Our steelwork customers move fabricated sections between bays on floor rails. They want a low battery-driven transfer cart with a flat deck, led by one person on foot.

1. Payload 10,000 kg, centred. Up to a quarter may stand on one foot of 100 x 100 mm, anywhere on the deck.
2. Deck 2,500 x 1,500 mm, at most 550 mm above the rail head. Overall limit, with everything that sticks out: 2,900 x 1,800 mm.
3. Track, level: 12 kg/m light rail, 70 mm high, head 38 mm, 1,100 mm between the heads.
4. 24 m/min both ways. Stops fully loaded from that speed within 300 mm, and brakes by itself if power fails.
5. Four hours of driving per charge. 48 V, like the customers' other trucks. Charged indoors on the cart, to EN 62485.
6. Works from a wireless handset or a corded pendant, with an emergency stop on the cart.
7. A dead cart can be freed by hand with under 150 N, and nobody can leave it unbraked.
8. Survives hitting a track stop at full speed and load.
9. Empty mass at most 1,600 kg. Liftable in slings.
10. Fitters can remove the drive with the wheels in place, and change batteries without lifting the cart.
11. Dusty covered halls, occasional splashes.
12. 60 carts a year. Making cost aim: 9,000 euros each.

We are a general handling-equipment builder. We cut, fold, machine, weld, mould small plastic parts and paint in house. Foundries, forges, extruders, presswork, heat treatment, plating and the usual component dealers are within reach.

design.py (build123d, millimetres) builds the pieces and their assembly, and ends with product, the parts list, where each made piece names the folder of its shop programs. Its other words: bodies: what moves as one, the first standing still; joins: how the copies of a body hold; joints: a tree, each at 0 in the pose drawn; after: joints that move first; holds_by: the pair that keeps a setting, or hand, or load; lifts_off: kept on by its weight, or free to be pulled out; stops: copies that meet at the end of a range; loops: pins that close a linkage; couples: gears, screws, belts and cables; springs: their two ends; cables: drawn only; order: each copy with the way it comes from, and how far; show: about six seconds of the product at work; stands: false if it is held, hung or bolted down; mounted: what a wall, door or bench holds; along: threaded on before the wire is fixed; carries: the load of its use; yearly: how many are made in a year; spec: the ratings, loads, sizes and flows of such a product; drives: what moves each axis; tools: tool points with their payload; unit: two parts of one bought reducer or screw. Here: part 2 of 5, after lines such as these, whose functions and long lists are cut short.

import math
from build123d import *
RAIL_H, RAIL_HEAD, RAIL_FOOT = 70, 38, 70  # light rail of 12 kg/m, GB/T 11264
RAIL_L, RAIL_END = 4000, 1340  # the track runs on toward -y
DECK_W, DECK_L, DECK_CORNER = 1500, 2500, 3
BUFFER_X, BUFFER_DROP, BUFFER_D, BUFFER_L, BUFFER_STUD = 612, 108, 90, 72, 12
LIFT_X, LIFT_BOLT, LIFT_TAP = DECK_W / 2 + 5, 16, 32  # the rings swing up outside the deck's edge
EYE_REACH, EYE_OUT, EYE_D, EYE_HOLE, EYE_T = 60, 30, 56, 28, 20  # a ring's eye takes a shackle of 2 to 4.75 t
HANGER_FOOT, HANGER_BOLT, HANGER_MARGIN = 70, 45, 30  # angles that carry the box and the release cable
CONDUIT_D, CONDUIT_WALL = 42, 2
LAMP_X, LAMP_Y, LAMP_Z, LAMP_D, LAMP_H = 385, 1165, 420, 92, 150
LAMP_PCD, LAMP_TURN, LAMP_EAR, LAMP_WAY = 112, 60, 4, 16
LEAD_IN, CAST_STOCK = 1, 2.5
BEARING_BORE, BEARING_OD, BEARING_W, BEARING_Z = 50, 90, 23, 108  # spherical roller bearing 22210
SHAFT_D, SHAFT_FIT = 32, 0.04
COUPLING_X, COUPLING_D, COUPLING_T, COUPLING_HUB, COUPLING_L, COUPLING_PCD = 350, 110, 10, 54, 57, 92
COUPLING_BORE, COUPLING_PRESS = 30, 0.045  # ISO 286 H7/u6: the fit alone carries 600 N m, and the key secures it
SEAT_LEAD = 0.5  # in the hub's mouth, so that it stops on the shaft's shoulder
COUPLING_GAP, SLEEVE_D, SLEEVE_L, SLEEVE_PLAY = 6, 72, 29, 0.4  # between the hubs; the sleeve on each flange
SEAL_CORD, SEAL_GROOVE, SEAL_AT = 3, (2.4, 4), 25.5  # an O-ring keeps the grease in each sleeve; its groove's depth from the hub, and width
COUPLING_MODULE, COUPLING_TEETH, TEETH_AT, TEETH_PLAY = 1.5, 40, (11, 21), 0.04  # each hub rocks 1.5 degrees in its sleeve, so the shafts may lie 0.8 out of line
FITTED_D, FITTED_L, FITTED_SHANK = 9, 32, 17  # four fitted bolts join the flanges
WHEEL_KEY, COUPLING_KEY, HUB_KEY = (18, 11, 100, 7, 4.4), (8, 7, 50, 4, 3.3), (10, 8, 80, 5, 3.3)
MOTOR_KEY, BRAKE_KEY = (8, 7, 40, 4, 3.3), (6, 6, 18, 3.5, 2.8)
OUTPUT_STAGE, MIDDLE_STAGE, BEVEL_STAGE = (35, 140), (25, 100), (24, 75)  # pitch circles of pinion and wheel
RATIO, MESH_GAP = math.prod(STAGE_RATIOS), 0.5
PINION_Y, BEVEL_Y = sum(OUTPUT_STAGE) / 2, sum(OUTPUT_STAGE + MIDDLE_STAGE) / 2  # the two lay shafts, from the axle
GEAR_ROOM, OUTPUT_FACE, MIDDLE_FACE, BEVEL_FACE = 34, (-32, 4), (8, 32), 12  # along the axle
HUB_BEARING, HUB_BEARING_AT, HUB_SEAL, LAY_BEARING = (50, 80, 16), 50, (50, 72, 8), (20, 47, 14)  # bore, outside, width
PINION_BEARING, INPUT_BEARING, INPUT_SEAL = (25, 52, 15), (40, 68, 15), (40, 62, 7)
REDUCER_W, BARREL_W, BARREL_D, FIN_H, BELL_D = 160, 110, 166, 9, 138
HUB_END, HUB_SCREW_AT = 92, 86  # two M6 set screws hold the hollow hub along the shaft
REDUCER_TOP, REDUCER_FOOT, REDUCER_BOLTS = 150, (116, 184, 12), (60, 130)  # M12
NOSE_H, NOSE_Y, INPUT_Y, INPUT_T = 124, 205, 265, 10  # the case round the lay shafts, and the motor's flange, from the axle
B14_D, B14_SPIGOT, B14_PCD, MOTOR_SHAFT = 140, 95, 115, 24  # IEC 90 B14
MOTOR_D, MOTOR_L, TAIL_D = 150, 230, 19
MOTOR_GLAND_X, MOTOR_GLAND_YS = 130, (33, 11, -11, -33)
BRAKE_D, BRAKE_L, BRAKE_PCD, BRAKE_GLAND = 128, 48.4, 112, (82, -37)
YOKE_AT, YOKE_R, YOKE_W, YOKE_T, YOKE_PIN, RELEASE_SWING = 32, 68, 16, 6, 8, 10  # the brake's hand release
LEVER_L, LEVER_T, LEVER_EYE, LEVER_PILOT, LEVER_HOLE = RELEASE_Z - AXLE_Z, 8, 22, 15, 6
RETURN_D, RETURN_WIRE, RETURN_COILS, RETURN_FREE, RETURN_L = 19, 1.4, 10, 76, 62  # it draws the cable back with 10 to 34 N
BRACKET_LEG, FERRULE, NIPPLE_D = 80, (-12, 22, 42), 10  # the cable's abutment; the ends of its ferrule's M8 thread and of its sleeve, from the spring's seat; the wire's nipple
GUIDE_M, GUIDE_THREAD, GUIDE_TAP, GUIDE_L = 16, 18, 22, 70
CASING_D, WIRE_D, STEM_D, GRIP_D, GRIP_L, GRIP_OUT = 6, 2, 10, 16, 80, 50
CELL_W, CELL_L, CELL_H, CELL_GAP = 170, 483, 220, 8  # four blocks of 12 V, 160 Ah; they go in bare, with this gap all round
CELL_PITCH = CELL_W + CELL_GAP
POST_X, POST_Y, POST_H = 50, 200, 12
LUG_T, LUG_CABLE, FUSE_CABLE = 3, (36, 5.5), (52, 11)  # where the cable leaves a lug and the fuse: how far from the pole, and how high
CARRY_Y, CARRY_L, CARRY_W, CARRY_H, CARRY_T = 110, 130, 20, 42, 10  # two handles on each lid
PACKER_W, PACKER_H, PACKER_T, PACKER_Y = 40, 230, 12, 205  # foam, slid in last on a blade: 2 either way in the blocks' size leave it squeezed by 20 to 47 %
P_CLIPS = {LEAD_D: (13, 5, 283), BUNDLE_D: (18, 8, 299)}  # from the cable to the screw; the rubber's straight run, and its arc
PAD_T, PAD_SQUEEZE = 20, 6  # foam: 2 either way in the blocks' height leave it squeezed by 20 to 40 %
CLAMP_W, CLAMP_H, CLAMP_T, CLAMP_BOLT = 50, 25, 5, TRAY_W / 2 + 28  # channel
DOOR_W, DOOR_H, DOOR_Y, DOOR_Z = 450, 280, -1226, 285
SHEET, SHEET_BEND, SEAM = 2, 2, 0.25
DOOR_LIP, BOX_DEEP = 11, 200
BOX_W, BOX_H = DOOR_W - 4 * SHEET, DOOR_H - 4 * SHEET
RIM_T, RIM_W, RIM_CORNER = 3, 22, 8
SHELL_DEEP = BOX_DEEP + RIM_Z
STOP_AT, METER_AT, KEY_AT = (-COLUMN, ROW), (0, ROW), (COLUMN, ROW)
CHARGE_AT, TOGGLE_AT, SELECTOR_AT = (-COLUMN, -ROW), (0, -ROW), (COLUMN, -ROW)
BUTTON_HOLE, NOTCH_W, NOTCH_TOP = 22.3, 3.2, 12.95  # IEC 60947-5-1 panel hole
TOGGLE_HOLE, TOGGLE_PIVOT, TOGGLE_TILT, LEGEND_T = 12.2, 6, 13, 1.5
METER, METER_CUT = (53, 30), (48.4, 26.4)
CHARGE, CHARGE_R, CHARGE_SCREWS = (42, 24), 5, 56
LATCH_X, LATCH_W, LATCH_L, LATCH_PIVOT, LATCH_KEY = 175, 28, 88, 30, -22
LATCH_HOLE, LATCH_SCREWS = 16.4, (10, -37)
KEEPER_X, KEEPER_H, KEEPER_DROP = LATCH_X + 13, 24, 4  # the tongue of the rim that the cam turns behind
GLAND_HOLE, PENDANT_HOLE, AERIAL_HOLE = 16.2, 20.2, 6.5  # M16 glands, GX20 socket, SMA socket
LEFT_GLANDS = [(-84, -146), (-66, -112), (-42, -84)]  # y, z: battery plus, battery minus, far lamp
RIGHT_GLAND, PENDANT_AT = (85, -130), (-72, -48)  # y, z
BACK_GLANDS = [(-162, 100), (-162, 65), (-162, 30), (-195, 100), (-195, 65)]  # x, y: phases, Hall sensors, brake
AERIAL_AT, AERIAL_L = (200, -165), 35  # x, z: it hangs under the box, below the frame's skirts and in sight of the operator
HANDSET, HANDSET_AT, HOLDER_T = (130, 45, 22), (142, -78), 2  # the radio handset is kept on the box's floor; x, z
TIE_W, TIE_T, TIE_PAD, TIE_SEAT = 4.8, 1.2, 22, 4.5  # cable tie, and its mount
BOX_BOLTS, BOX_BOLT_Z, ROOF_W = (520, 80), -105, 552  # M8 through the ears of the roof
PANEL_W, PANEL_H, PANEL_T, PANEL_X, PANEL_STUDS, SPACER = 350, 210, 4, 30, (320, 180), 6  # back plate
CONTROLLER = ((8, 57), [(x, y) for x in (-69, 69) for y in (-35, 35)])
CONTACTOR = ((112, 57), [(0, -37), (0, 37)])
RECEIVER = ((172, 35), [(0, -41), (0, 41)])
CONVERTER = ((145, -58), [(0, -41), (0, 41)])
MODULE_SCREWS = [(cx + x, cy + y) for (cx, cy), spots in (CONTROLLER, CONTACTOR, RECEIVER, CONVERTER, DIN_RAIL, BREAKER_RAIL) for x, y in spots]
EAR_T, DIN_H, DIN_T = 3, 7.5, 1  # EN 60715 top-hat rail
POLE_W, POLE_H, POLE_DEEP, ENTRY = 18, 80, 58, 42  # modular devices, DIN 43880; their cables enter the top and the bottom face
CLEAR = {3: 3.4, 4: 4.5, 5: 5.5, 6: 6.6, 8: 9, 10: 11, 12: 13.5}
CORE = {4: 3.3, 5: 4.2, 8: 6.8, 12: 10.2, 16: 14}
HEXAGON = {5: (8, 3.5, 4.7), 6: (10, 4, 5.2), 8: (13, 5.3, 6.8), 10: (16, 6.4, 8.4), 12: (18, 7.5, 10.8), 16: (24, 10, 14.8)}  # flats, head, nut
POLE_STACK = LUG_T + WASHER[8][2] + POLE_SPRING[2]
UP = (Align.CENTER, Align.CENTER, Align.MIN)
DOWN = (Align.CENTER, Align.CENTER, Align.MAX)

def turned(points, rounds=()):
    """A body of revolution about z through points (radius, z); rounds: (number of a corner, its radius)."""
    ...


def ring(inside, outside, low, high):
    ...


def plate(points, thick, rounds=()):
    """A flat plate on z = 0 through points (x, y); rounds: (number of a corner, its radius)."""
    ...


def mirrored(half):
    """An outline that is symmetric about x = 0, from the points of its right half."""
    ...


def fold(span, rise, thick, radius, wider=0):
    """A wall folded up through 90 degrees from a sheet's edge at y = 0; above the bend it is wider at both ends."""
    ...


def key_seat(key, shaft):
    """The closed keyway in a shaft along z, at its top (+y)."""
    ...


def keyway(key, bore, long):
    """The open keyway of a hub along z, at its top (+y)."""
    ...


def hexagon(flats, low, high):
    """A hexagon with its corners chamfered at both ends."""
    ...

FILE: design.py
# ======== Control box
def make_box_shell():
    out = SHEET_BEND + SHEET
    wide, high = BOX_W - 2 * out, BOX_H - 2 * out
    with BuildPart() as shell:
        Box(wide, high, SHEET, align=UP)
        for turn, span, reach in ((0, wide, high), (90, high, wide), (180, wide, high), (270, high, wide)):
            with Locations(Rot(0, 0, turn) * Pos(0, reach / 2)):
                add(fold(span, SHELL_DEEP, SHEET, SHEET_BEND, SHEET_BEND - SEAM))
        with Locations((0, BOX_H / 2, BOX_DEEP + BOX_BOLT_Z)):
            Box(ROOF_W, SHEET, BOX_BOLTS[1] + 2 * HANGER_MARGIN, align=(Align.CENTER, Align.MAX, Align.CENTER))  # ears
        with Locations(*BACK_GLANDS):
            Hole(GLAND_HOLE / 2)
        for side, (y, z), d in side_holes():
            with Locations(Pos(side * BOX_W / 2, y, z + BOX_DEEP) * Rot(0, 90, 0)):
                Cylinder(d / 2, 3 * SHEET, mode=Mode.SUBTRACT)
        for side, (x, z), d in level_holes():
            with Locations(Pos(x, side * BOX_H / 2, z + BOX_DEEP) * Rot(90, 0, 0)):
                Cylinder(d / 2, 3 * SHEET, mode=Mode.SUBTRACT)
    return shell.part


def side_holes():
    return [*[(-1, at, GLAND_HOLE) for at in LEFT_GLANDS], (-1, PENDANT_AT, PENDANT_HOLE), (1, RIGHT_GLAND, GLAND_HOLE)]


def level_holes():
    """In the roof (1) and in the floor (-1)."""
    return [*[(1, (i * BOX_BOLTS[0] / 2, BOX_BOLT_Z + j * BOX_BOLTS[1] / 2), CLEAR[8]) for i in (1, -1) for j in (1, -1)], (-1, AERIAL_AT, AERIAL_HOLE)]


def make_box_rim():
    with BuildPart() as rim:
        with BuildSketch():
            RectangleRounded(BOX_W, BOX_H, SHEET)
            RectangleRounded(BOX_W - 2 * RIM_W, BOX_H - 2 * RIM_W, RIM_CORNER, mode=Mode.SUBTRACT)
            with Locations((KEEPER_X, LATCH_PIVOT - KEEPER_DROP)):
                RectangleRounded(RIM_W, KEEPER_H, RIM_T, align=(Align.MIN, Align.CENTER))
        extrude(amount=RIM_T)
    return rim.part


def button_hole():
    with BuildSketch() as hole:
        Circle(BUTTON_HOLE / 2)
        Rectangle(NOTCH_W, NOTCH_TOP, align=(Align.CENTER, Align.MIN))
    return hole.sketch


def door_cutouts():
    with BuildSketch() as cuts:
        with Locations(STOP_AT, KEY_AT, SELECTOR_AT):
            add(button_hole())
        with Locations(TOGGLE_AT):
            Circle(TOGGLE_HOLE / 2)
        with Locations(METER_AT):
            Rectangle(*METER_CUT)
        with Locations(CHARGE_AT):
            RectangleRounded(CHARGE[0] + 0.6, CHARGE[1] + 0.6, CHARGE_R)
            with GridLocations(CHARGE_SCREWS, 0, 2, 1):
                Circle(CLEAR[3] / 2)
        with Locations((LATCH_X, LATCH_PIVOT), (LATCH_X, LATCH_KEY)):
            Circle(LATCH_HOLE / 2)
        with Locations(*[(LATCH_X, y) for y in LATCH_SCREWS]):
            Circle(CLEAR[4] / 2)
    return cuts.sketch


def make_door():
    """Lips at the top, the bottom and the latch side; the hinge side is flat."""
    out = SHEET_BEND + SHEET
    wide, high = DOOR_W - out, DOOR_H - 2 * out
    with BuildPart() as door:
        with Locations(Pos(-out / 2, 0) * Rot(180, 0, 0)):
            Box(wide, high, SHEET, align=UP)
            for turn, span, reach in ((0, wide, high), (180, wide, high), (270, high, wide)):
                with Locations(Rot(0, 0, turn) * Pos(0, reach / 2)):
                    add(fold(span, DOOR_LIP, SHEET, SHEET_BEND, (SHEET_BEND - SEAM) * (turn == 270)))
        extrude(door_cutouts(), amount=-SHEET, mode=Mode.SUBTRACT)
    return door.part


def make_back_plate():
    with BuildPart() as back:
        with Locations((PANEL_X, 0)):
            Box(PANEL_W, PANEL_H, PANEL_T, align=DOWN)
            fillet(back.edges().filter_by(Axis.Z), DECK_CORNER)
            with GridLocations(*PANEL_STUDS, 2, 2):
                Hole(CLEAR[6] / 2)
        with Locations(*MODULE_SCREWS):
            Hole(4 / 2)  # M4
    return back.part


# ======== Bought: track, buffers, hoist rings and lamps
def make_rail():
    head, foot, web = RAIL_HEAD / 2, RAIL_FOOT / 2, 3.8
    outline = mirrored([(foot, 0), (foot, 5), (web, 12.5), (web, RAIL_H - 20), (head, RAIL_H - 16), (head, RAIL_H)])
    with BuildPart() as rail:
        with Locations(Plane.XZ):
            add(plate(outline, RAIL_L, [(k, r) for j, r in ((1, 2), (2, 6), (3, 6), (4, 2), (5, 8)) for k in (j, 11 - j)]))
    return rail.part


def make_buffer():
    """Polyurethane buffer with two waists and a pimpled face."""
    base, tip = BUFFER_D / 2, BUFFER_D / 2 - 3
    with BuildPart() as buffer:
        add(turned([(0, 0), (base, 0), (tip, BUFFER_L), (0, BUFFER_L)], [(2, 7)]))
        for z in (0.3 * BUFFER_L, 0.6 * BUFFER_L):
            with Locations((0, 0, z)):
                Torus(base + 2.5 - 3 * z / BUFFER_L, 5.5, mode=Mode.SUBTRACT)
        for radius, count in ((0, 1), (14, 6), (28, 12)):
            with Locations((0, 0, BUFFER_L)), PolarLocations(radius, count):
                add(turned([(0, 0), (4.5, 0), (3.5, 2), (0, 2)], [(2, 2.5)]))
        Cylinder(base - 8, 3, align=UP, mode=Mode.SUBTRACT)
    return buffer.part


def make_buffer_stud():
    """The steel plate and stud that the buffer is foamed onto."""
    r = BUFFER_STUD / 2
    return turned([(0, -35), (r - 1, -35), (r, -34), (r, 0), (BUFFER_D / 2 - 8, 0), (BUFFER_D / 2 - 8, 3), (0, 3)])


def make_lifting_screw():
    """The hoist ring's bolt, with the flanged bush that it clamps to the boss."""
    with BuildPart() as screw:
        add(shank(LIFT_BOLT, LIFT_TAP - 5))
        add(turned([(0, 0), (22, 0), (22, 6), (13, 6), (13, 40), (20, 40), (20, 44), (0, 44)]))
        add(hexagon(HEXAGON[LIFT_BOLT][0], 44, 44 + HEXAGON[LIFT_BOLT][1]))
    return screw.part


def make_lifting_ring():
    """It turns on the bush and hangs toward -y; a shackle in its eye leans freely toward the cart's middle."""
    with BuildPart() as eye:
        with BuildSketch(Plane.YZ):
            with Locations((-EYE_REACH, EYE_OUT)):
                Circle(EYE_D / 2)
            Polygon((-15, 7), (-15, 39), (-EYE_REACH, EYE_OUT + 20), (-EYE_REACH, EYE_OUT - 24), align=None)
            with Locations((-EYE_REACH, EYE_OUT)):
                Circle(EYE_HOLE / 2, mode=Mode.SUBTRACT)
        extrude(amount=EYE_T / 2, both=True)
        add(ring(26.2, 42, 6.1, 39.9))
    return eye.part


def make_lamp_base():
    with BuildPart() as base:
        Cylinder(LAMP_D / 2 + 2, 50, align=UP)
        Cylinder(14, 105, align=UP)  # the LED tower
        Cylinder(5, 10, align=DOWN)  # cable entry
        with BuildSketch(), PolarLocations(LAMP_PCD / 2, 3, start_angle=LAMP_TURN):
            SlotCenterPoint((-10, 0), (0, 0), 13)
            Circle(CLEAR[5] / 2, mode=Mode.SUBTRACT)
        extrude(amount=LAMP_EAR)
        add(make_lamp_lens(), mode=Mode.SUBTRACT)  # the groove for the lens's skirt
    return base.part


def make_lamp_lens():
    """Its skirt snaps into the base with a bead."""
    r = LAMP_D / 2
    skirt = [(r - 2, 50), (r - 2, 40), (r - 0.5, 40), (r + 0.6, 43), (r, 43)]
    return turned([(r, 50), (r - 3, LAMP_H), (0, LAMP_H), (0, LAMP_H - 2), (r - 5, LAMP_H - 2), *skirt], [(1, 26), (4, 24)])


def make_conduit_bush():
    bore = CONDUIT_D / 2 - CONDUIT_WALL
    return turned([(bore - 1.5, -3), (bore + 1.8, -3), (bore + 1.8, 0), (bore + 0.25, 0), (bore + 0.25, 11), (bore - 0.8, 12), (bore - 1.5, 12)], [(0, 1.5)])


# ======== Bought: bearings, seals, circlips and grease nipples
def make_bearing_outer_ring():
    half = BEARING_W / 2
    with BuildPart() as outer:
        add(ring(BEARING_BORE, BEARING_OD, -half, half))
        chamfer(outer.edges().filter_by(GeomType.CIRCLE).group_by(SortBy.RADIUS)[-1], 1)
        Sphere(41, mode=Mode.SUBTRACT)
        add(ring(BEARING_OD - 2, BEARING_OD + 2, -2, 2), mode=Mode.SUBTRACT)  # grease groove
        with Locations(Rot(90, 0, 0)):
            Cylinder(1.5, BEARING_OD, mode=Mode.SUBTRACT)
    return outer.part


def make_bearing_inner_ring():
    """The inner ring, with its two rows of rollers as plain rings."""
    half = BEARING_W / 2
    with BuildPart() as inner:
        add(ring(BEARING_BORE, BEARING_OD, 1.5, half - 1))
        mirror(about=Plane.XY)
        Sphere(40.98, mode=Mode.INTERSECT)
        add(turned([(26, -half), (30, -half), (31, -half + 1), (31, half - 1), (30, half), (26, half), (25, half - 1), (25, 1 - half)]))
    return inner.part


def lip_seal(shaft, bore, wide):
    """DIN 3760 A; the air side lies on z = 0."""
    r, room = shaft / 2, (bore - shaft) / 2
    case = [(0.93, 0), (1, 0.1), (1, 0.9), (0.93, 1), (0.76, 1), (0.72, 0.95), (0.72, 0.28)]
    lip = [(0.3, 0.28), (0.25, 0.42), (0.38, 0.6), (0.38, 0.88), (0.23, 0.95), (0, 0.72), (0.205, 0.28), (0.22, 0)]
    return turned([*[(r + a * room, b * wide) for a, b in case], *[(r + a * wide, b * wide) for a, b in lip]])


EXTERNAL_CIRCLIP_T = 2  # ring thickness
EXTERNAL_CIRCLIP_LUG = 6.9  # height of the lugs, across the ring
EXTERNAL_CIRCLIP_B = 5.1  # ring's width opposite the gap
EXTERNAL_CIRCLIP_HOLE = 2.5  # plier holes
EXTERNAL_CIRCLIP_WIDE = 5.0  # width of a lug, along the ring
EXTERNAL_CIRCLIP_GROOVE = 47  # groove diameter
EXTERNAL_CIRCLIP_GAP = 6.3  # gap between the lugs, fitted


def make_external_circlip_ring():
    inner = EXTERNAL_CIRCLIP_GROOVE / 2  # it sits on the groove's floor
    across = EXTERNAL_CIRCLIP_GAP / 2 + EXTERNAL_CIRCLIP_WIDE / 2  # from the middle to a plier hole
    with BuildPart() as ring:
        with BuildSketch() as flat:
            with Locations((0, 0.2 * EXTERNAL_CIRCLIP_B)):
                Circle(inner + 0.8 * EXTERNAL_CIRCLIP_B)  # off centre: the ring thins towards its lugs
            with Locations((-across, -0.6 * inner), (across, -0.6 * inner)):
                Rectangle(EXTERNAL_CIRCLIP_WIDE, inner + EXTERNAL_CIRCLIP_LUG, align=(Align.CENTER, Align.MAX))
            Circle(inner + EXTERNAL_CIRCLIP_LUG, mode=Mode.INTERSECT)
            Circle(inner, mode=Mode.SUBTRACT)
            Rectangle(EXTERNAL_CIRCLIP_GAP, inner + 2 * EXTERNAL_CIRCLIP_LUG, align=(Align.CENTER, Align.MAX), mode=Mode.SUBTRACT)
            fillet(flat.vertices(), 0.15 * EXTERNAL_CIRCLIP_B)
            down = math.sqrt((inner + EXTERNAL_CIRCLIP_LUG - EXTERNAL_CIRCLIP_HOLE) ** 2 - across**2)
            with Locations((-across, -down), (across, -down)):
                Circle(EXTERNAL_CIRCLIP_HOLE / 2, mode=Mode.SUBTRACT)  # for the pliers
        extrude(amount=EXTERNAL_CIRCLIP_T)
    return ring.part


GREASE_NIPPLE_D = 8  # thread, major diameter
GREASE_NIPPLE_DEEP = 5.5  # length of the thread
GREASE_NIPPLE_AF = 9  # hexagon, across flats
GREASE_NIPPLE_BODY = 3  # height of the hexagon
GREASE_NIPPLE_ANGLE = 0  # the head's lean from the thread's axis
GREASE_NIPPLE_Z = 3  # height at which the head's axis leaves the thread's
GREASE_NIPPLE_OUT = 0  # along the head's axis to its foot
GREASE_NIPPLE_HEAD = 6.5  # diameter of the head's bead, which the coupler grips


def make_grease_nipple_nipple():
    lean = math.radians(GREASE_NIPPLE_ANGLE)
    along = (math.sin(lean), 0, math.cos(lean))
    with BuildPart() as nipple:
        Cylinder(GREASE_NIPPLE_D / 2, GREASE_NIPPLE_DEEP, align=(Align.CENTER, Align.CENTER, Align.MAX))
        chamfer(nipple.edges().group_by(Axis.Z)[0], 0.6)
        with BuildSketch():
            RegularPolygon(GREASE_NIPPLE_AF / 2, 6, major_radius=False, rotation=30)  # a flat faces +x
        extrude(amount=GREASE_NIPPLE_BODY)
        with BuildSketch(Plane(origin=(0, 0, GREASE_NIPPLE_Z), x_dir=(along[2], 0, -along[0]), z_dir=(0, -1, 0))):  # half the head
            f = GREASE_NIPPLE_OUT
            Polygon((0, 0), (3, 0), (3, f), (2.45, f + 1.4), (2.45, f + 2.8), (GREASE_NIPPLE_HEAD / 2, f + 3.8), (GREASE_NIPPLE_HEAD / 2, f + 4.9), (1.6, f + 7.5), (0, f + 7.5), align=None)
        revolve(axis=Axis((0, 0, GREASE_NIPPLE_Z), along))
        with Locations(Plane(origin=(0, 0, GREASE_NIPPLE_Z), x_dir=(along[2], 0, -along[0]), z_dir=along).offset(GREASE_NIPPLE_OUT + 7.5)):
            Cylinder(1, 1, mode=Mode.SUBTRACT)
            with Locations((0, 0, -0.9)):
                Sphere(0.9)  # the ball that closes it
        with Locations((0, 0, -GREASE_NIPPLE_DEEP)):
            Cylinder(1.25, GREASE_NIPPLE_DEEP + GREASE_NIPPLE_Z, align=(Align.CENTER, Align.CENTER, Align.MIN), mode=Mode.SUBTRACT)
    return nipple.part


# ======== Bought: gear coupling; z = 0 lies between its flanges
def coupling_teeth(play):
    """The outline of a hub's teeth, or with play, of the room for them in the sleeve."""
    pitch, root, tip = COUPLING_MODULE * COUPLING_TEETH / 2, -1.5 * COUPLING_MODULE, COUPLING_MODULE + 8 * play
    flank = [(out, math.pi * COUPLING_MODULE / 4 + play - out * math.tan(math.radians(20))) for out in (root, tip)]
    with BuildSketch() as teeth:
        Circle(pitch - 1.25 * COUPLING_MODULE + 8 * play)
        with PolarLocations(pitch, COUPLING_TEETH):
            Polygon(*[(out, -half) for out, half in flank], *reversed(flank), align=None)
    return teeth.sketch


def make_coupling_hub():
    bore, hub, face = COUPLING_BORE / 2, COUPLING_HUB / 2, COUPLING_GAP / 2
    end = face + COUPLING_L
    with BuildPart() as part:
        with BuildSketch(Plane.XY.offset(TEETH_AT[0])):
            add(coupling_teeth(0))
            Circle(hub, mode=Mode.SUBTRACT)
        extrude(amount=TEETH_AT[1] - TEETH_AT[0])
        add(turned([(bore, face + LEAD_IN), (bore + LEAD_IN, face), (hub, face), (hub, end - LEAD_IN), (hub - LEAD_IN, end), (bore + SEAT_LEAD, end), (bore, end - SEAT_LEAD)]))
        add(keyway(COUPLING_KEY, COUPLING_BORE, 2 * end), mode=Mode.SUBTRACT)
    return part.part


def make_coupling_sleeve():
    """It slides back over its hub, which leaves room to lift the drive in and to gauge the hubs' alignment."""
    rim, barrel_r, lip = COUPLING_D / 2, SLEEVE_D / 2, COUPLING_HUB / 2 + SLEEVE_PLAY
    inside, (deep, wide) = COUPLING_MODULE * (COUPLING_TEETH / 2 + 1.5), SEAL_GROOVE
    bore = [(lip, SLEEVE_L), (lip, TEETH_AT[0] - 3), (inside, TEETH_AT[0] - 3), (inside, 0)]
    outside = [(rim, 0), (rim, COUPLING_T - LEAD_IN), (rim - LEAD_IN, COUPLING_T), (barrel_r, COUPLING_T), (barrel_r, SLEEVE_L - LEAD_IN), (barrel_r - LEAD_IN, SLEEVE_L)]
    with BuildPart() as sleeve:
        add(turned(outside + bore, [(3, LEAD_IN)]))
        extrude(coupling_teeth(TEETH_PLAY), amount=TEETH_AT[1] + 1, mode=Mode.SUBTRACT)
        add(ring(COUPLING_HUB, COUPLING_HUB + 2 * deep, SEAL_AT - wide / 2, SEAL_AT + wide / 2), mode=Mode.SUBTRACT)
        with PolarLocations(COUPLING_PCD / 2, 4, start_angle=45):
            Hole(FITTED_D / 2)
    return sleeve.part


def make_coupling_seal():
    with BuildPart() as seal:
        with Locations((0, 0, SEAL_AT)):
            Torus((COUPLING_HUB + SEAL_GROOVE[0]) / 2, SEAL_CORD / 2)
    return seal.part


def make_coupling_bolt():
    with BuildPart() as fitted:
        add(bolt(8, FITTED_L))
        Cylinder(FITTED_D / 2, FITTED_SHANK, align=DOWN)
    return fitted.part


# ======== Bought: reducer; x along the axle, the lay shafts and the motor at -y. The gears are drawn to their pitch circles
def barrel(d, wide):
    """The case's side view, round below and square above, over a width."""
    with BuildPart() as part:
        with BuildSketch(Plane.YZ):
            Circle(d / 2)
            Rectangle(d, REDUCER_TOP - REDUCER_FOOT[2], align=(Align.CENTER, Align.MIN))
        extrude(amount=wide / 2, both=True)
    return part.part


def both_ends(half):
    """A body of revolution that is symmetric about z = 0, from the outline of its upper half."""
    return turned([*half, *[(r, -z) for r, z in reversed(half)]])


PINION_END = BEVEL_Y + BEVEL_STAGE[1] / 2  # the bevel pinion's back, from the axle
PINION_BEARING_AT, INPUT_BEARING_AT, INPUT_SEAL_AT = PINION_END + 2.5, INPUT_Y - 42, INPUT_Y - 12


def reducer_room():
    """The oil space, and the bores for all bearings and seals."""
    hub_seat, hub_way, lay = HUB_BEARING[1] / 2, HUB_SEAL[1] / 2, GEAR_ROOM + LAY_BEARING[2]
    hub_out, pinion_out, input_out = HUB_BEARING_AT + HUB_BEARING[2], PINION_BEARING_AT + PINION_BEARING[2], INPUT_BEARING_AT + INPUT_BEARING[2]
    with BuildPart() as room:
        with BuildSketch(Plane.YZ):
            Circle(OUTPUT_STAGE[1] / 2 + 5)
            RectangleRounded(PINION_BEARING_AT, NOSE_H - 16, 20, align=(Align.MAX, Align.CENTER))
            RectangleRounded(REDUCER_BOLTS[1] - 24, REDUCER_TOP - 20, 10, align=(Align.CENTER, Align.MIN))
        extrude(amount=GEAR_ROOM, both=True)
        with Locations(Rot(0, 90, 0)):
            add(both_ends([(0, REDUCER_W), (hub_way, REDUCER_W), (hub_way, hub_out), (hub_seat, hub_out), (hub_seat, HUB_BEARING_AT), (hub_way, HUB_BEARING_AT)]))
            with Locations((0, -PINION_Y), (0, -BEVEL_Y)):
                Cylinder(LAY_BEARING[1] / 2, 2 * lay)
        with Locations(Rot(90, 0, 0)):
            add(turned([(0, PINION_END), (PINION_BEARING[1] / 2, PINION_END), (PINION_BEARING[1] / 2, pinion_out), (24, pinion_out), (24, INPUT_BEARING_AT), (INPUT_BEARING[1] / 2, INPUT_BEARING_AT),
                        (INPUT_BEARING[1] / 2, input_out), (INPUT_SEAL[1] / 2, input_out), (INPUT_SEAL[1] / 2, INPUT_Y - 4), (B14_SPIGOT / 2, INPUT_Y - 4), (B14_SPIGOT / 2, INPUT_Y), (0, INPUT_Y)]))
    return room.part


def make_reducer_case():
    side, bell, finned = BARREL_W / 2, BELL_D / 2, BARREL_D + 2 * FIN_H
    with BuildPart() as case:
        add(barrel(finned, BARREL_W))
        fillet([e for e in case.edges() if abs(e.center().X) > side - 1 and e.center().Z < REDUCER_TOP - REDUCER_FOOT[2] - 1], 9)
        add(barrel(finned + 2, BARREL_W - 26), mode=Mode.SUBTRACT)
        add(barrel(BARREL_D, BARREL_W - 26))
        with Locations(*[Rot(a, 0, 0) * Pos(0, BARREL_D / 2, 0) for a in range(-120, 1, 12) if a not in (-84, -96)], *[(0, BARREL_D / 2, z) for z in range(18, REDUCER_TOP - 20, 18)]):
            Box(BARREL_W - 26, 2 * FIN_H - 3, 6)  # cooling fins
        with Locations((0, 0, REDUCER_TOP)):
            Box(*REDUCER_FOOT, align=DOWN)
        with BuildSketch(Plane.YZ):
            RectangleRounded(NOSE_Y, NOSE_H, 25, align=(Align.MAX, Align.CENTER))
        extrude(amount=side - 1, both=True)
        with Locations(Rot(0, 90, 0)):
            add(turned([(0, -REDUCER_W / 2), (bell - 6, -REDUCER_W / 2), (bell, -side), (bell, side), (bell - 6, REDUCER_W / 2), (0, REDUCER_W / 2)], [(1, 10), (4, 10)]))
        with Locations(Rot(90, 0, 0)):
            add(turned([(0, NOSE_Y - 10), (42, NOSE_Y - 10), (42, INPUT_Y - INPUT_T), (B14_D / 2, INPUT_Y - INPUT_T), (B14_D / 2, INPUT_Y), (0, INPUT_Y)]))
            with Locations((0, 0, INPUT_Y)), PolarLocations(B14_PCD / 2, 4, start_angle=45):
                Cylinder(CLEAR[8] / 2, INPUT_T, align=DOWN, mode=Mode.SUBTRACT)
        add(reducer_room(), mode=Mode.SUBTRACT)
        with Locations((0, 0, REDUCER_TOP)), GridLocations(*REDUCER_BOLTS, 2, 2):
            Cylinder(12 / 2, 24, align=DOWN, mode=Mode.SUBTRACT)  # M12
        with Locations(Rot(180, 0, 0)):
            add(hexagon(17, BARREL_D / 2 - 2, BARREL_D / 2 + FIN_H + 2))  # drain plug
    return case.part


def make_oil_glass():
    return turned([(0, 0), (5.5, 0), (5.5, FIN_H), (0, FIN_H)], [(2, 3)])


def gear(pitch_circle, face):
    return turned([(0, face[0]), ((pitch_circle - MESH_GAP) / 2, face[0]), ((pitch_circle - MESH_GAP) / 2, face[1]), (0, face[1])])


def make_output_wheel():
    """The last wheel on its hollow hub, along z."""
    with BuildPart() as wheel:
        Cylinder(HUB_BEARING[0] / 2, 2 * HUB_END)
        Cylinder(HUB_BEARING[0] / 2 + 5, 2 * HUB_BEARING_AT)
        add(gear(OUTPUT_STAGE[1], OUTPUT_FACE))
        Hole(SHAFT_D / 2)
        add(keyway(HUB_KEY, SHAFT_D, 2 * HUB_END), mode=Mode.SUBTRACT)
        with Locations(*[Pos(0, 0, z) * Rot(0, 90, 0) for z in (HUB_SCREW_AT, -HUB_SCREW_AT)]):
            Cylinder(6 / 2, HUB_BEARING[0], align=UP, mode=Mode.SUBTRACT)  # M6
    return wheel.part


def lay_shaft(*gears):
    with BuildPart() as shaft:
        Cylinder(LAY_BEARING[0] / 2, 2 * (GEAR_ROOM + LAY_BEARING[2] - 1))
        Cylinder(LAY_BEARING[0] / 2 + 2, 2 * GEAR_ROOM)
        add(gears)
    return shaft.part


def bevel(own, other):
    """A pitch cone of that diameter with its apex in the origin and its back toward +z."""
    back, slant = other / 2, math.hypot(own, other) / 2
    small = 1 - BEVEL_FACE / slant
    return turned([(0, back + 2.5), (own / 2 - MESH_GAP, back + 2.5), (own / 2 - MESH_GAP, back + MESH_GAP), (small * own / 2 - MESH_GAP, small * back + MESH_GAP), (0, small * back + MESH_GAP)])


def make_pinion_shaft():
    return lay_shaft(gear(OUTPUT_STAGE[0], OUTPUT_FACE), gear(MIDDLE_STAGE[1], MIDDLE_FACE))


def make_bevel_shaft():
    return lay_shaft(gear(MIDDLE_STAGE[0], MIDDLE_FACE), Rot(180, 0, 0) * bevel(*reversed(BEVEL_STAGE)))


def make_input_shaft():
    """Along z from the axle, with the bevel pinion at one end and a bore for the motor's shaft in the other."""
    mouth, floor, shoulder = INPUT_Y - 5, INPUT_Y - 53, PINION_BEARING_AT + PINION_BEARING[2]
    inner, outer = PINION_BEARING[0] / 2, INPUT_BEARING[0] / 2
    with BuildPart() as shaft:
        add(turned([(0, PINION_BEARING_AT), (inner, PINION_BEARING_AT), (inner, shoulder), (16, shoulder), (22, floor - 2), (22, INPUT_BEARING_AT), (outer, INPUT_BEARING_AT), (outer, mouth),
                    (MOTOR_SHAFT / 2, mouth), (MOTOR_SHAFT / 2, floor), (0, floor)]))
        with Locations((0, 0, BEVEL_Y)):
            add(bevel(*BEVEL_STAGE))
        with Locations((0, 0, (floor + mouth) / 2)):
            add(keyway(MOTOR_KEY, MOTOR_SHAFT, mouth - floor), mode=Mode.SUBTRACT)
    return shaft.part


def unit_bearing(bore, outside, wide):
    """A rolling bearing inside a bought unit, as one ring from z = 0."""
    third = (outside - bore) / 3
    with BuildPart() as bearing:
        add(ring(bore + 0.04, outside, 0, wide))
        with Locations((0, 0, 0), (0, 0, wide - 1)):
            add(ring(bore + third, outside - third, 0, 1), mode=Mode.SUBTRACT)
    return bearing.part


# ======== Bought: motor and brake; z along the shaft, 0 on the flange, the body at -z
def make_motor_case():
    r, tail = MOTOR_D / 2, -MOTOR_L
    outside = [(14, 3), (B14_SPIGOT / 2 - 0.03, 3), (B14_SPIGOT / 2 - 0.03, 0), (B14_D / 2, 0), (B14_D / 2, -20), (r, -25), (r, tail + 4), (r - 4, tail), (14, tail)]
    inside = [(14, tail + 8), (26, tail + 8), (26, tail + 23), (r - 7, tail + 23), (r - 7, -25), (26, -25), (26, -10), (14, -10)]
    with BuildPart() as case:
        add(turned(outside + inside))
        with Locations(*[Rot(0, 0, a) * Pos(r + 3, 0, tail / 2) for a in range(45, 316, 15)]):
            Box(10, 3.5, MOTOR_L - 64)  # cooling fins
        with Locations((r + 18, 0, tail / 2)):
            Box(46, 96, 100)  # terminal box
        with Locations(*[Pos(MOTOR_GLAND_X, y, tail / 2) * Rot(0, 90, 0) for y in MOTOR_GLAND_YS]):
            Cylinder(9, 14, align=DOWN)  # glands
        with PolarLocations(B14_PCD / 2, 4, start_angle=45):
            Cylinder(8 / 2, 16, align=DOWN, mode=Mode.SUBTRACT)  # M8
        with Locations((0, 0, tail)), PolarLocations(BRAKE_PCD / 2, 3, start_angle=90):
            Cylinder(6 / 2, 16, align=UP, mode=Mode.SUBTRACT)  # M6
    return case.part


def make_motor_stator():
    r = MOTOR_D / 2 - 7
    return turned([(40.5, -170), (44, -170), (44, -195), (r - 6, -195), (r - 6, -170), (r, -170), (r, -60), (r - 6, -60), (r - 6, -35), (44, -35), (44, -60), (40.5, -60)], [(k, 7) for k in (2, 3, 8, 9)])


def make_motor_rotor():
    tail, shaft = -MOTOR_L, MOTOR_SHAFT / 2 - 0.01
    points = [(0, 50), (shaft - 1, 50), (shaft, 49), (shaft, 0), (12.5, 0), (12.5, -25), (16, -25), (16, -60), (40, -60), (40, -170), (16, -170), (16, tail + 23),
              (12.5, tail + 23), (12.5, tail), (TAIL_D / 2 - 0.01, tail), (TAIL_D / 2 - 0.01, tail - 24), (0, tail - 24)]
    with BuildPart() as rotor:
        add(turned(points))
        with Locations((0, 0, 27)):
            add(key_seat(MOTOR_KEY, MOTOR_SHAFT), mode=Mode.SUBTRACT)
        with Locations((0, 0, tail - 11)):
            add(key_seat(BRAKE_KEY, TAIL_D), mode=Mode.SUBTRACT)
    return rotor.part


def make_brake_body():
    """Coil body, armature plate and the three sleeves; z = 0 lies on the motor."""
    with BuildPart() as body:
        add(turned([(17.5, 9), (BRAKE_D / 2 - 0.5, 9), (BRAKE_D / 2 - 0.5, 16), (BRAKE_D / 2, 16), (BRAKE_D / 2, BRAKE_L - 1.3), (BRAKE_D / 2 - 1.3, BRAKE_L), (17.5, BRAKE_L)]))
        with Locations(*[Pos(0, 0, YOKE_AT) * Rot(0, turn, 0) for turn in (90, -90)]):
            add(turned([(0, BRAKE_D / 2 - 1), (YOKE_PIN / 2, BRAKE_D / 2 - 1), (YOKE_PIN / 2, YOKE_R + YOKE_T + 2), (0, YOKE_R + YOKE_T + 2)]))  # the yoke's pivots
        with Locations((-BRAKE_GLAND[0], BRAKE_GLAND[1], YOKE_AT)):
            Box(BRAKE_GLAND[0] - BRAKE_D / 4, 36, 26, align=(Align.MIN, Align.CENTER, Align.CENTER))  # terminals and the release's switch
        with PolarLocations(BRAKE_PCD / 2, 3, start_angle=90):
            Cylinder(5, 9, align=UP)
            Hole(3.2)
    return body.part


def make_release_yoke():
    """Its pivots lie on the x axis, and its lever stands up. Their cams draw the armature off the disc and stay short of centre, so the brake's springs close it again."""
    with BuildPart() as yoke:
        Cylinder(YOKE_R + YOKE_T, YOKE_W)
        with Locations((0, -YOKE_W / 2)):
            Box(3 * YOKE_R, 2 * YOKE_R, YOKE_W, align=(Align.CENTER, Align.MAX, Align.CENTER), mode=Mode.SUBTRACT)
        Box(LEVER_T, LEVER_L, YOKE_W, align=(Align.CENTER, Align.MIN, Align.CENTER))
        with Locations((0, LEVER_L)):
            Cylinder(LEVER_EYE / 2, YOKE_W)
            Cylinder(LEVER_PILOT / 2, YOKE_W / 2 + 3, align=UP)  # for the return spring
            Hole(LEVER_HOLE / 2)
        Hole(YOKE_R)
        with Locations(Rot(0, 90, 0)):
            Cylinder(YOKE_PIN / 2 + 0.05, 3 * YOKE_R, mode=Mode.SUBTRACT)
    return yoke.part


def make_return_spring():
    return ring(RETURN_D - 2 * RETURN_WIRE, RETURN_D, 0, RETURN_L)


def make_release_nipple():
    """It is clamped on the wire's end, behind the lever."""
    return turned([(WIRE_D / 2, 0), (NIPPLE_D / 2, 0), (NIPPLE_D / 2, NIPPLE_D), (WIRE_D / 2, NIPPLE_D)], [(1, 1), (2, 1)])


def make_release_ferrule():
    """The end of the cable's casing; its two nuts set the wire's slack."""
    (tip, neck, end), way, socket = FERRULE, WIRE_D / 2 + 0.5, CASING_D / 2
    return turned([(way, tip), (3.4, tip), (8 / 2, tip + 0.6), (8 / 2, neck), (socket + 2, neck), (socket + 2, end), (socket, end), (socket, neck + 4), (way, neck + 4)])


def make_release_guide():
    """z = 0 lies on the tube's end. The stops at both ends of the stroke are inside it."""
    barrel_r = CORE[GUIDE_M] / 2 - 0.5
    with BuildPart() as guide:
        add(turned([(0, 0), (0, -GUIDE_L), (barrel_r, -GUIDE_L), (barrel_r, -GUIDE_THREAD), (GUIDE_M / 2, 1.5 - GUIDE_THREAD), (GUIDE_M / 2, 0)]))
        add(hexagon(HEXAGON[GUIDE_M][0], 0, 8))
        Cylinder(STEM_D / 2 + 0.05, 2 * GRIP_OUT, mode=Mode.SUBTRACT)
        Hole(WIRE_D / 2 + 0.5)
    return guide.part


def make_casing_bush():
    bore, tight = CASING_D / 2, CORE[GUIDE_M] / 2 + 0.25
    return turned([(bore, -3), (tight + 2, -3), (tight + 2, 0), (tight, 0), (tight, 11), (tight - 1, 12), (bore, 12)], [(0, 1)])


def make_release_handle():
    with BuildPart() as handle:
        with Locations(Pos(0, 0, GRIP_OUT) * Rot(0, 90, 0)):
            Cylinder(GRIP_D / 2, GRIP_L)
        fillet(handle.edges().filter_by(GeomType.CIRCLE), GRIP_D / 4)
        Cylinder(STEM_D / 2, 2 * GRIP_OUT)
    return handle.part


def make_brake_disc():
    with BuildPart() as disc:
        add(turned([(TAIL_D / 2, 0), (50, 0), (50, 9), (17, 9), (17, 20), (TAIL_D / 2, 20)]))
        add(keyway(BRAKE_KEY, TAIL_D, 40), mode=Mode.SUBTRACT)
    return disc.part

# ======== Bought: battery
def make_battery():
    with BuildPart() as block:
        Box(CELL_W, CELL_L, CELL_H, align=UP)
        fillet(block.edges().filter_by(Axis.Z), 6)
        fillet(block.edges().group_by(Axis.Z)[0], 3)
        with BuildSketch(Plane.YZ), Locations((-CARRY_Y, CELL_H), (CARRY_Y, CELL_H)):  # handles
            RectangleRounded(CARRY_L, 2 * CARRY_H, 2 * CARRY_T)
            RectangleRounded(CARRY_L - 2 * CARRY_T, 2 * (CARRY_H - CARRY_T), CARRY_T, mode=Mode.SUBTRACT)
        extrude(amount=CARRY_W / 2, both=True)
        with Locations((0, 0, CELL_H)):
            with Locations(*[(POST_X, y) for y in (-150, -100, -50, 50, 100, 150)]):
                Cylinder(11, 4, align=UP)  # valves
            with Locations((-POST_X, POST_Y), (POST_X, POST_Y)):
                Cylinder(10, POST_H, align=UP)
                Cylinder(8 / 2, POST_H + 4, align=UP, mode=Mode.SUBTRACT)  # M8
                Cylinder(8 / 2, 4, align=DOWN, mode=Mode.SUBTRACT)
    return block.part


def make_battery_packer():
    """It stands on z = 0, where a taper leads it into the gap."""
    # The strip has its free thickness, and so reaches into the blocks and the tray
    with BuildPart() as packer:
        with Locations(Plane.XZ.offset(-PACKER_W / 2)):
            add(plate(mirrored([(PACKER_T / 4, 0), (PACKER_T / 2, 2 * PACKER_T), (PACKER_T / 2, PACKER_H)]), PACKER_W))
    return packer.part


def make_clamp_pad():
    with BuildPart() as pad:
        Box(3 * CELL_PITCH + CELL_W, CLAMP_W, PAD_T, align=UP)
    return pad.part


def make_battery_lug():
    """Its barrel points to +y."""
    with BuildPart() as lug:
        with BuildSketch():
            with Locations((0, 6)):
                SlotCenterToCenter(12, 17, rotation=90)
            Circle(4.25, mode=Mode.SUBTRACT)
        extrude(amount=LUG_T)
        with Locations(Pos(0, *LUG_CABLE) * Rot(-90, 0, 0)):
            Cylinder(5.2, 22, align=DOWN)
    return lug.part


def make_main_fuse():
    """A fuse that bolts onto the plus pole; the cable leaves its clamp at +y."""
    with BuildPart() as fuse:
        with BuildSketch():
            with Locations((0, 10)):
                SlotCenterToCenter(20, 20, rotation=90)
            Circle(4.25, mode=Mode.SUBTRACT)
        extrude(amount=LUG_T)
        with Locations((0, *FUSE_CABLE)):
            Box(24, 36, 22, align=(Align.CENTER, Align.MAX, Align.CENTER))
    return fuse.part


def make_pole_cover():
    """A rubber hood that stands on the battery's lid and grips the pole bolt's head; it is open at +y, where the lug or the fuse leaves."""
    flats, head, _ = HEXAGON[8]
    with BuildPart() as hood:
        with Locations((0, 0, -POST_H)):
            Cylinder(27 / 2, POST_H + POLE_STACK + head + 3, align=UP)
            Cylinder(22 / 2, POST_H + POLE_STACK + 0.5, align=UP, mode=Mode.SUBTRACT)
        with BuildSketch():
            RegularPolygon(flats / 2 - 0.3, 6, major_radius=False)
        extrude(amount=POLE_STACK + head + 0.2, mode=Mode.SUBTRACT)
        with Locations((0, 0, LUG_T + 0.5)):
            Box(20.6, 20, 20, align=(Align.CENTER, Align.MIN, Align.MAX), mode=Mode.SUBTRACT)
    return hood.part


# ======== Bought: rubber-lined P-clips; the cable runs along y above x = 0, and the screw is at +x
P_CLIP_W, P_CLIP_T, P_CLIP_BEND, P_CLIP_HOLE = 12, 0.8, 1.5, 5.3  # the steel band
P_CLIP_LINER, P_CLIP_WIDE = 1.5, 14.4  # the rubber under the band, and its width
P_CLIP_LEGS = 2 * P_CLIP_T + 0.2


def p_clip_height(d):
    """Of the cable's middle over the face."""
    return d / 2 + P_CLIP_LINER + P_CLIP_T


def p_clip_band(d):
    screw, high, upper = P_CLIPS[d][0], p_clip_height(d), P_CLIP_LEGS - P_CLIP_T / 2
    loop, knee, end = high - P_CLIP_T / 2, P_CLIP_BEND + P_CLIP_T / 2, screw + P_CLIP_W / 2
    fall = math.degrees(math.asin((high - upper - knee) / (loop + knee)))
    knee_at = (loop + knee) * math.cos(math.radians(fall))
    with BuildPart() as band:
        with BuildLine(Plane.XZ) as path:
            Line((end, P_CLIP_T / 2), (0, P_CLIP_T / 2))
            CenterArc((0, high), loop, -90, -270 - fall)
            CenterArc((knee_at, upper + knee), knee, 180 - fall, 90 + fall)
            Line((knee_at, upper), (end, upper))
        with BuildSketch(Plane(origin=(end, 0, P_CLIP_T / 2), x_dir=(0, 1, 0), z_dir=(-1, 0, 0))):
            Rectangle(P_CLIP_W, P_CLIP_T)
        sweep(path=path.line)
        with Locations((screw, 0)):
            Cylinder(P_CLIP_HOLE / 2, 10, mode=Mode.SUBTRACT)
        fillet(band.edges().filter_by(Axis.Z).group_by(Axis.X)[-1], 0.4 * P_CLIP_W)
    return band.part


def p_clip_liner(d):
    _, straight, arc = P_CLIPS[d]
    with BuildPart() as liner:
        with BuildSketch(Plane.YZ) as section:  # it grips the band's edges
            with Locations((0, P_CLIP_LINER / 2)):
                Rectangle(P_CLIP_WIDE, 2 * P_CLIP_T + P_CLIP_LINER)
            with Locations((0, P_CLIP_T / 2)):
                Rectangle(P_CLIP_W + 0.1, P_CLIP_T + 0.1, mode=Mode.SUBTRACT)
            with Locations((0, -0.5)):
                Rectangle(P_CLIP_W - 4, 1.2, mode=Mode.SUBTRACT)
        extrude(amount=straight)
        revolve(section.sketch, axis=Axis((0, 0, p_clip_height(d)), (0, 1, 0)), revolution_arc=arc)
        split(bisect_by=Plane.XY)  # the screw presses the lips flat
    return liner.part


# ======== Bought: modules in the box; z = 0 lies on the back plate
def module(size, ears, screws, terminals):
    """A case on a mounting plate with screw holes; terminals: x, y, width and height of each block on its front."""
    with BuildPart() as part:
        Box(*size, align=UP)
        fillet(part.edges().filter_by(Axis.Z), 4)
        Box(*ears, EAR_T, align=UP)
        with Locations(*screws):
            Hole(CLEAR[4] / 2)
        for x, y, wide, high in terminals:
            with Locations((x, y, size[2])):
                Box(wide, high, 10, align=UP)
    return part.part


PHASES, POWER = [(-48, y) for y in (30, 5, -20)], [(48, 18), (48, -17)]  # U, V, W and B+, B- on the controller


def make_controller():
    return module((126, 90, 50), (150, 90), CONTROLLER[1], [*[(*at, 14, 14) for at in PHASES + POWER], (0, 28, 26, 12), (0, -25, 36, 12)])


def make_contactor():
    return module((50, 60, 55), (30, 86), CONTACTOR[1], [(-3, 15, 14, 14), (-3, -15, 14, 14), (17, 0, 8, 24)])


def make_receiver():
    return module((60, 70, 35), (40, 92), RECEIVER[1], [(0, -24, 44, 10), (15, 20, 8, 8)])


def make_converter():
    return module((70, 70, 32), (40, 92), CONVERTER[1], [(0, 22, 24, 10), (0, -22, 24, 10)])


def din_rail(screws):
    outline, long = mirrored([(13.5, 0), (13.5, DIN_H - DIN_T), (17.5, DIN_H - DIN_T), (17.5, DIN_H), (12.5, DIN_H), (12.5, DIN_T)]), 2 * screws[1][0] + 20
    with BuildPart() as rail:
        with Locations(Plane.YZ.offset(-long / 2)):
            add(plate(outline, long))
        with Locations(*screws):
            Hole(CLEAR[4] / 2)
    return rail.part


def rail_mounted(wide, high, deep):
    """A case whose foot hooks over both lips of the top-hat rail."""
    with BuildPart() as part:
        with Locations((0, 0, 3)):
            Box(wide, high, deep - 3, align=UP)
        Box(wide, 33.8, DIN_H, align=UP, mode=Mode.SUBTRACT)
        with Locations((0, 0, DIN_H)):
            Box(wide, 35.1, DIN_T + 0.05, align=DOWN, mode=Mode.SUBTRACT)
        with Locations((0, -19.5, 3)):
            Box(wide, 1.5, 14, align=UP, mode=Mode.SUBTRACT)  # frees the sprung catch
    return part.part


def modular(poles):
    """Each pole has a cage in its top and in its bottom face, and the cage's screw in the front."""
    with BuildPart() as part:
        add(rail_mounted(POLE_W * poles, POLE_H, POLE_DEEP))
        with Locations((0, 0, POLE_DEEP)):
            Box(POLE_W * poles, 45, 14, align=UP)
            with GridLocations(POLE_W, POLE_H - 18, poles, 2):
                Cylinder(3.5, 5, align=DOWN, mode=Mode.SUBTRACT)
        with Locations((0, 0, ENTRY - 4)), GridLocations(POLE_W, POLE_H, poles, 2):
            Box(11, 4, 19, mode=Mode.SUBTRACT)
    return part.part


def breaker(poles):
    with BuildPart() as part:
        add(modular(poles))
        with Locations((0, 6, POLE_DEEP + 14)):
            Box(POLE_W * poles - 4, 8, 9, align=UP)  # handle
    return part.part


def make_safety_relay():
    """Its push-in terminals face the front."""
    with BuildPart() as relay:
        add(rail_mounted(22.5, POLE_H, POLE_DEEP))
        with Locations((0, 0, POLE_DEEP)):
            Box(22.5, 45, 32, align=UP)
    return relay.part


def make_relay():
    with BuildPart() as relay:
        add(rail_mounted(16, 76, 36))
        with Locations((0, 0, 36)):
            Box(13, 29, 29, align=UP)
    return relay.part


def make_terminal_row():
    with BuildPart() as row:
        add(rail_mounted(72, 56, 46))
        with Locations((0, 0, 46)), GridLocations(6, 0, 11, 1):
            Box(0.6, 56, 6, mode=Mode.SUBTRACT)
    return row.part


# ======== Bought: fittings of the box; z = 0 lies on the wall's outer face
CABLE_GLAND_D = 16  # entry thread, major diameter
CABLE_GLAND_TL = 8  # length of the entry thread, from the hexagon
CABLE_GLAND_RING = 1  # sealing ring under the hexagon, squeezed
CABLE_GLAND_S = 19  # spanner size of body and dome nut
CABLE_GLAND_H = 23  # height above the panel, tightened
CABLE_GLAND_HEX = 5.5  # top of the body's hexagon above the panel
CABLE_GLAND_NECK = 16.1  # neck inside the dome nut
CABLE_GLAND_SEAL = 13.2  # outside of the seal
CABLE_GLAND_CMAX = 10  # thickest cable
CABLE_GLAND_NS = 22  # spanner size of the locknut
CABLE_GLAND_NT = 5  # thickness of the locknut
CABLE_GLAND_PANEL = 2  # panel between sealing ring and locknut, as drawn


def cable_gland_helper(s, z, h):
    with BuildPart() as hexagon:
        with Locations((0, 0, z)):
            Cylinder(0.578 * s, h, align=(Align.CENTER, Align.CENTER, Align.MIN))
        chamfer(hexagon.faces().sort_by(Axis.Z)[-1].edges(), 0.05 * s)
        with BuildSketch(Plane.XY.offset(z)):
            RegularPolygon(s / 2, 6, major_radius=False)
        extrude(amount=h, mode=Mode.INTERSECT)
    return hexagon.part


def make_cable_gland_body():
    r, top, end = CABLE_GLAND_D / 2, 0.66 * CABLE_GLAND_H, CABLE_GLAND_RING - CABLE_GLAND_TL
    with BuildPart() as body:
        add(cable_gland_helper(CABLE_GLAND_S, CABLE_GLAND_RING, CABLE_GLAND_HEX - CABLE_GLAND_RING))
        with BuildSketch(Plane.XZ):  # entry thread below, neck for the dome nut above
            Polygon((0, end), (r - 0.7, end), (r, end + 0.7), (r, CABLE_GLAND_RING + 0.5), (CABLE_GLAND_NECK / 2, CABLE_GLAND_RING + 0.5), (CABLE_GLAND_NECK / 2, top), (0, top), align=None)
        revolve(axis=Axis.Z)
        with BuildSketch(Plane.XZ):  # cable bore, and the pocket of the seal
            Polygon((0, -CABLE_GLAND_TL - 1), (CABLE_GLAND_CMAX / 2 + 0.4, -CABLE_GLAND_TL - 1), (CABLE_GLAND_CMAX / 2 + 0.4, CABLE_GLAND_HEX), (CABLE_GLAND_SEAL / 2, CABLE_GLAND_HEX), (CABLE_GLAND_SEAL / 2, top + 1), (0, top + 1), align=None)
        revolve(axis=Axis.Z, mode=Mode.SUBTRACT)
    return body.part


def make_cable_gland_seal():
    with BuildPart() as seal:
        with BuildSketch(Plane.XZ):
            Polygon((CABLE_GLAND_CMAX / 2, CABLE_GLAND_HEX), (CABLE_GLAND_SEAL / 2 - 0.05, CABLE_GLAND_HEX), (CABLE_GLAND_SEAL / 2 - 0.05, 0.7 * CABLE_GLAND_H), (CABLE_GLAND_CMAX / 2 + 0.6, 0.93 * CABLE_GLAND_H), (CABLE_GLAND_CMAX / 2, 0.93 * CABLE_GLAND_H), align=None)
        revolve(axis=Axis.Z)
        with BuildSketch():  # the sealing ring under the hexagon
            Circle(CABLE_GLAND_S / 2)
            Circle(CABLE_GLAND_D / 2 + 0.1, mode=Mode.SUBTRACT)
        extrude(amount=CABLE_GLAND_RING)
    return seal.part


def make_cable_gland_dome_nut():
    low, mouth = CABLE_GLAND_HEX + 1, CABLE_GLAND_CMAX / 2 + 0.7
    with BuildPart() as nut:
        add(cable_gland_helper(CABLE_GLAND_S, low, 0.64 * CABLE_GLAND_H - low))
        with BuildSketch(Plane.XZ):  # the rounded dome
            with BuildLine():
                Polyline((0, low), (0.48 * CABLE_GLAND_S, low), (0.48 * CABLE_GLAND_S, 0.7 * CABLE_GLAND_H))
                RadiusArc((0.48 * CABLE_GLAND_S, 0.7 * CABLE_GLAND_H), (mouth + 0.5, CABLE_GLAND_H), -0.42 * CABLE_GLAND_S)
                Polyline((mouth + 0.5, CABLE_GLAND_H), (0, CABLE_GLAND_H), (0, low))
            make_face()
        revolve(axis=Axis.Z)
        with BuildSketch(Plane.XZ):  # thread, then the cone that squeezes the seal
            Polygon((0, low - 1), (CABLE_GLAND_NECK / 2 + 0.05, low - 1), (CABLE_GLAND_NECK / 2 + 0.05, 0.67 * CABLE_GLAND_H), (CABLE_GLAND_SEAL / 2, 0.7 * CABLE_GLAND_H + 0.1), (mouth, 0.93 * CABLE_GLAND_H), (mouth, CABLE_GLAND_H + 1), (0, CABLE_GLAND_H + 1), align=None)
        revolve(axis=Axis.Z, mode=Mode.SUBTRACT)
    return nut.part


def make_cable_gland_locknut():
    with BuildPart() as nut:
        add(cable_gland_helper(CABLE_GLAND_NS, CABLE_GLAND_PANEL, CABLE_GLAND_NT), rotation=(180, 0, 0))
        Cylinder(CABLE_GLAND_D / 2 + 0.05, 4 * CABLE_GLAND_H, mode=Mode.SUBTRACT)
    return nut.part


def thin_nut(d, flats, high):
    with BuildPart() as part:
        add(hexagon(flats, 0, high))
        Hole(d / 2)
    return part.part


def make_pendant_socket():
    """It goes in from outside, and wears its screwed dust cap."""
    return turned([(0, -14), (8, -14), (8, -9), (10, -9), (10, 0), (12, 0), (12, 2.5), (10, 2.5), (10, 7), (11.5, 7), (11.5, 22), (0, 22)], [(10, 2)])


def make_aerial():
    return turned([(0, -10), (3, -10), (3, 0), (7, 0), (7, 10), (6, AERIAL_L), (0, AERIAL_L)], [(5, 4)])


def make_tie_mount():
    """Its pad sticks on z = 0, and the cables run along x over its bridge."""
    with BuildPart() as mount:
        Box(TIE_PAD, TIE_PAD, 1.5, align=UP)
        Box(2 * TIE_W, 5, TIE_SEAT, align=UP)
        with Locations((0, 0, 1.5)):
            Box(TIE_W + 0.2, TIE_PAD, TIE_T + 0.1, align=UP, mode=Mode.SUBTRACT)
    return mount.part


def cable_tie(wide, high):
    """Drawn tight through the mount's bridge and round a bundle of that size."""
    inside = high + TIE_SEAT - 1.55 - TIE_T
    with BuildPart() as tie:
        with BuildSketch(Plane.YZ):
            with Locations((0, TIE_SEAT + high - inside / 2)):
                RectangleRounded(wide + 2 * TIE_T, inside + 2 * TIE_T, 1.5 + TIE_T)
                RectangleRounded(wide, inside, 1.5, mode=Mode.SUBTRACT)
        extrude(amount=TIE_W / 2, both=True)
        with Locations((0, 0, TIE_SEAT + high)):
            Box(TIE_W + 3, 6, 5, align=UP)  # head
    return tie.part


def make_handset():
    """Stop, start, forward and back; the last two act only while they are held."""
    long, wide, thick = HANDSET
    with BuildPart() as handset:
        with BuildSketch():
            RectangleRounded(long, wide, 10)
        extrude(amount=thick)
        with Locations((-40, 0, thick)):
            add(turned([(0, 0), (7, 0), (7, 4), (12, 4), (12, 10), (0, 10)], [(4, 3)]))
        with Locations((15, 0, thick)), GridLocations(24, 0, 3, 1):
            Cylinder(8, 2, align=UP)
    return handset.part


def make_handset_holder():
    long, wide, thick = HANDSET
    with BuildPart() as holder:
        with BuildSketch():
            RectangleRounded(long + 3 * HOLDER_T, wide + 3 * HOLDER_T, 12)
        extrude(amount=thick - HOLDER_T)
        offset(amount=-HOLDER_T, openings=holder.faces().sort_by(Axis.Z)[-1])
    return holder.part


def make_legend_plate():
    with BuildPart() as legend:
        with BuildSketch() as outline:
            Circle(15.5)
            Rectangle(31, 40, align=(Align.CENTER, Align.MAX))
            fillet(outline.vertices().group_by(Axis.Y)[0], 2)
            add(button_hole(), mode=Mode.SUBTRACT)
        extrude(amount=LEGEND_T)
        with Locations((0, -29, LEGEND_T)):
            Box(24, 16, 0.8, align=DOWN, mode=Mode.SUBTRACT)
    return legend.part


def make_legend_label():
    with BuildPart() as label:
        with Locations((0, -29, LEGEND_T)):
            Box(24, 16, 0.8, align=DOWN)
    return label.part


EMERGENCY_STOP_D = 22  # threaded body in the hole
EMERGENCY_STOP_COLLAR = 29.5  # collar diameter
EMERGENCY_STOP_COLLAR_H = 11  # collar height
EMERGENCY_STOP_HEAD = 40  # mushroom head diameter
EMERGENCY_STOP_HEAD_H = 19  # head height
EMERGENCY_STOP_RISE = 39  # head's top above the panel, without a key
EMERGENCY_STOP_TRAVEL = 5  # travel to the latch
EMERGENCY_STOP_KEY_D = 0  # lock barrel in the head, 0 for twist release
EMERGENCY_STOP_PANEL = 2  # panel thickness that it is drawn for
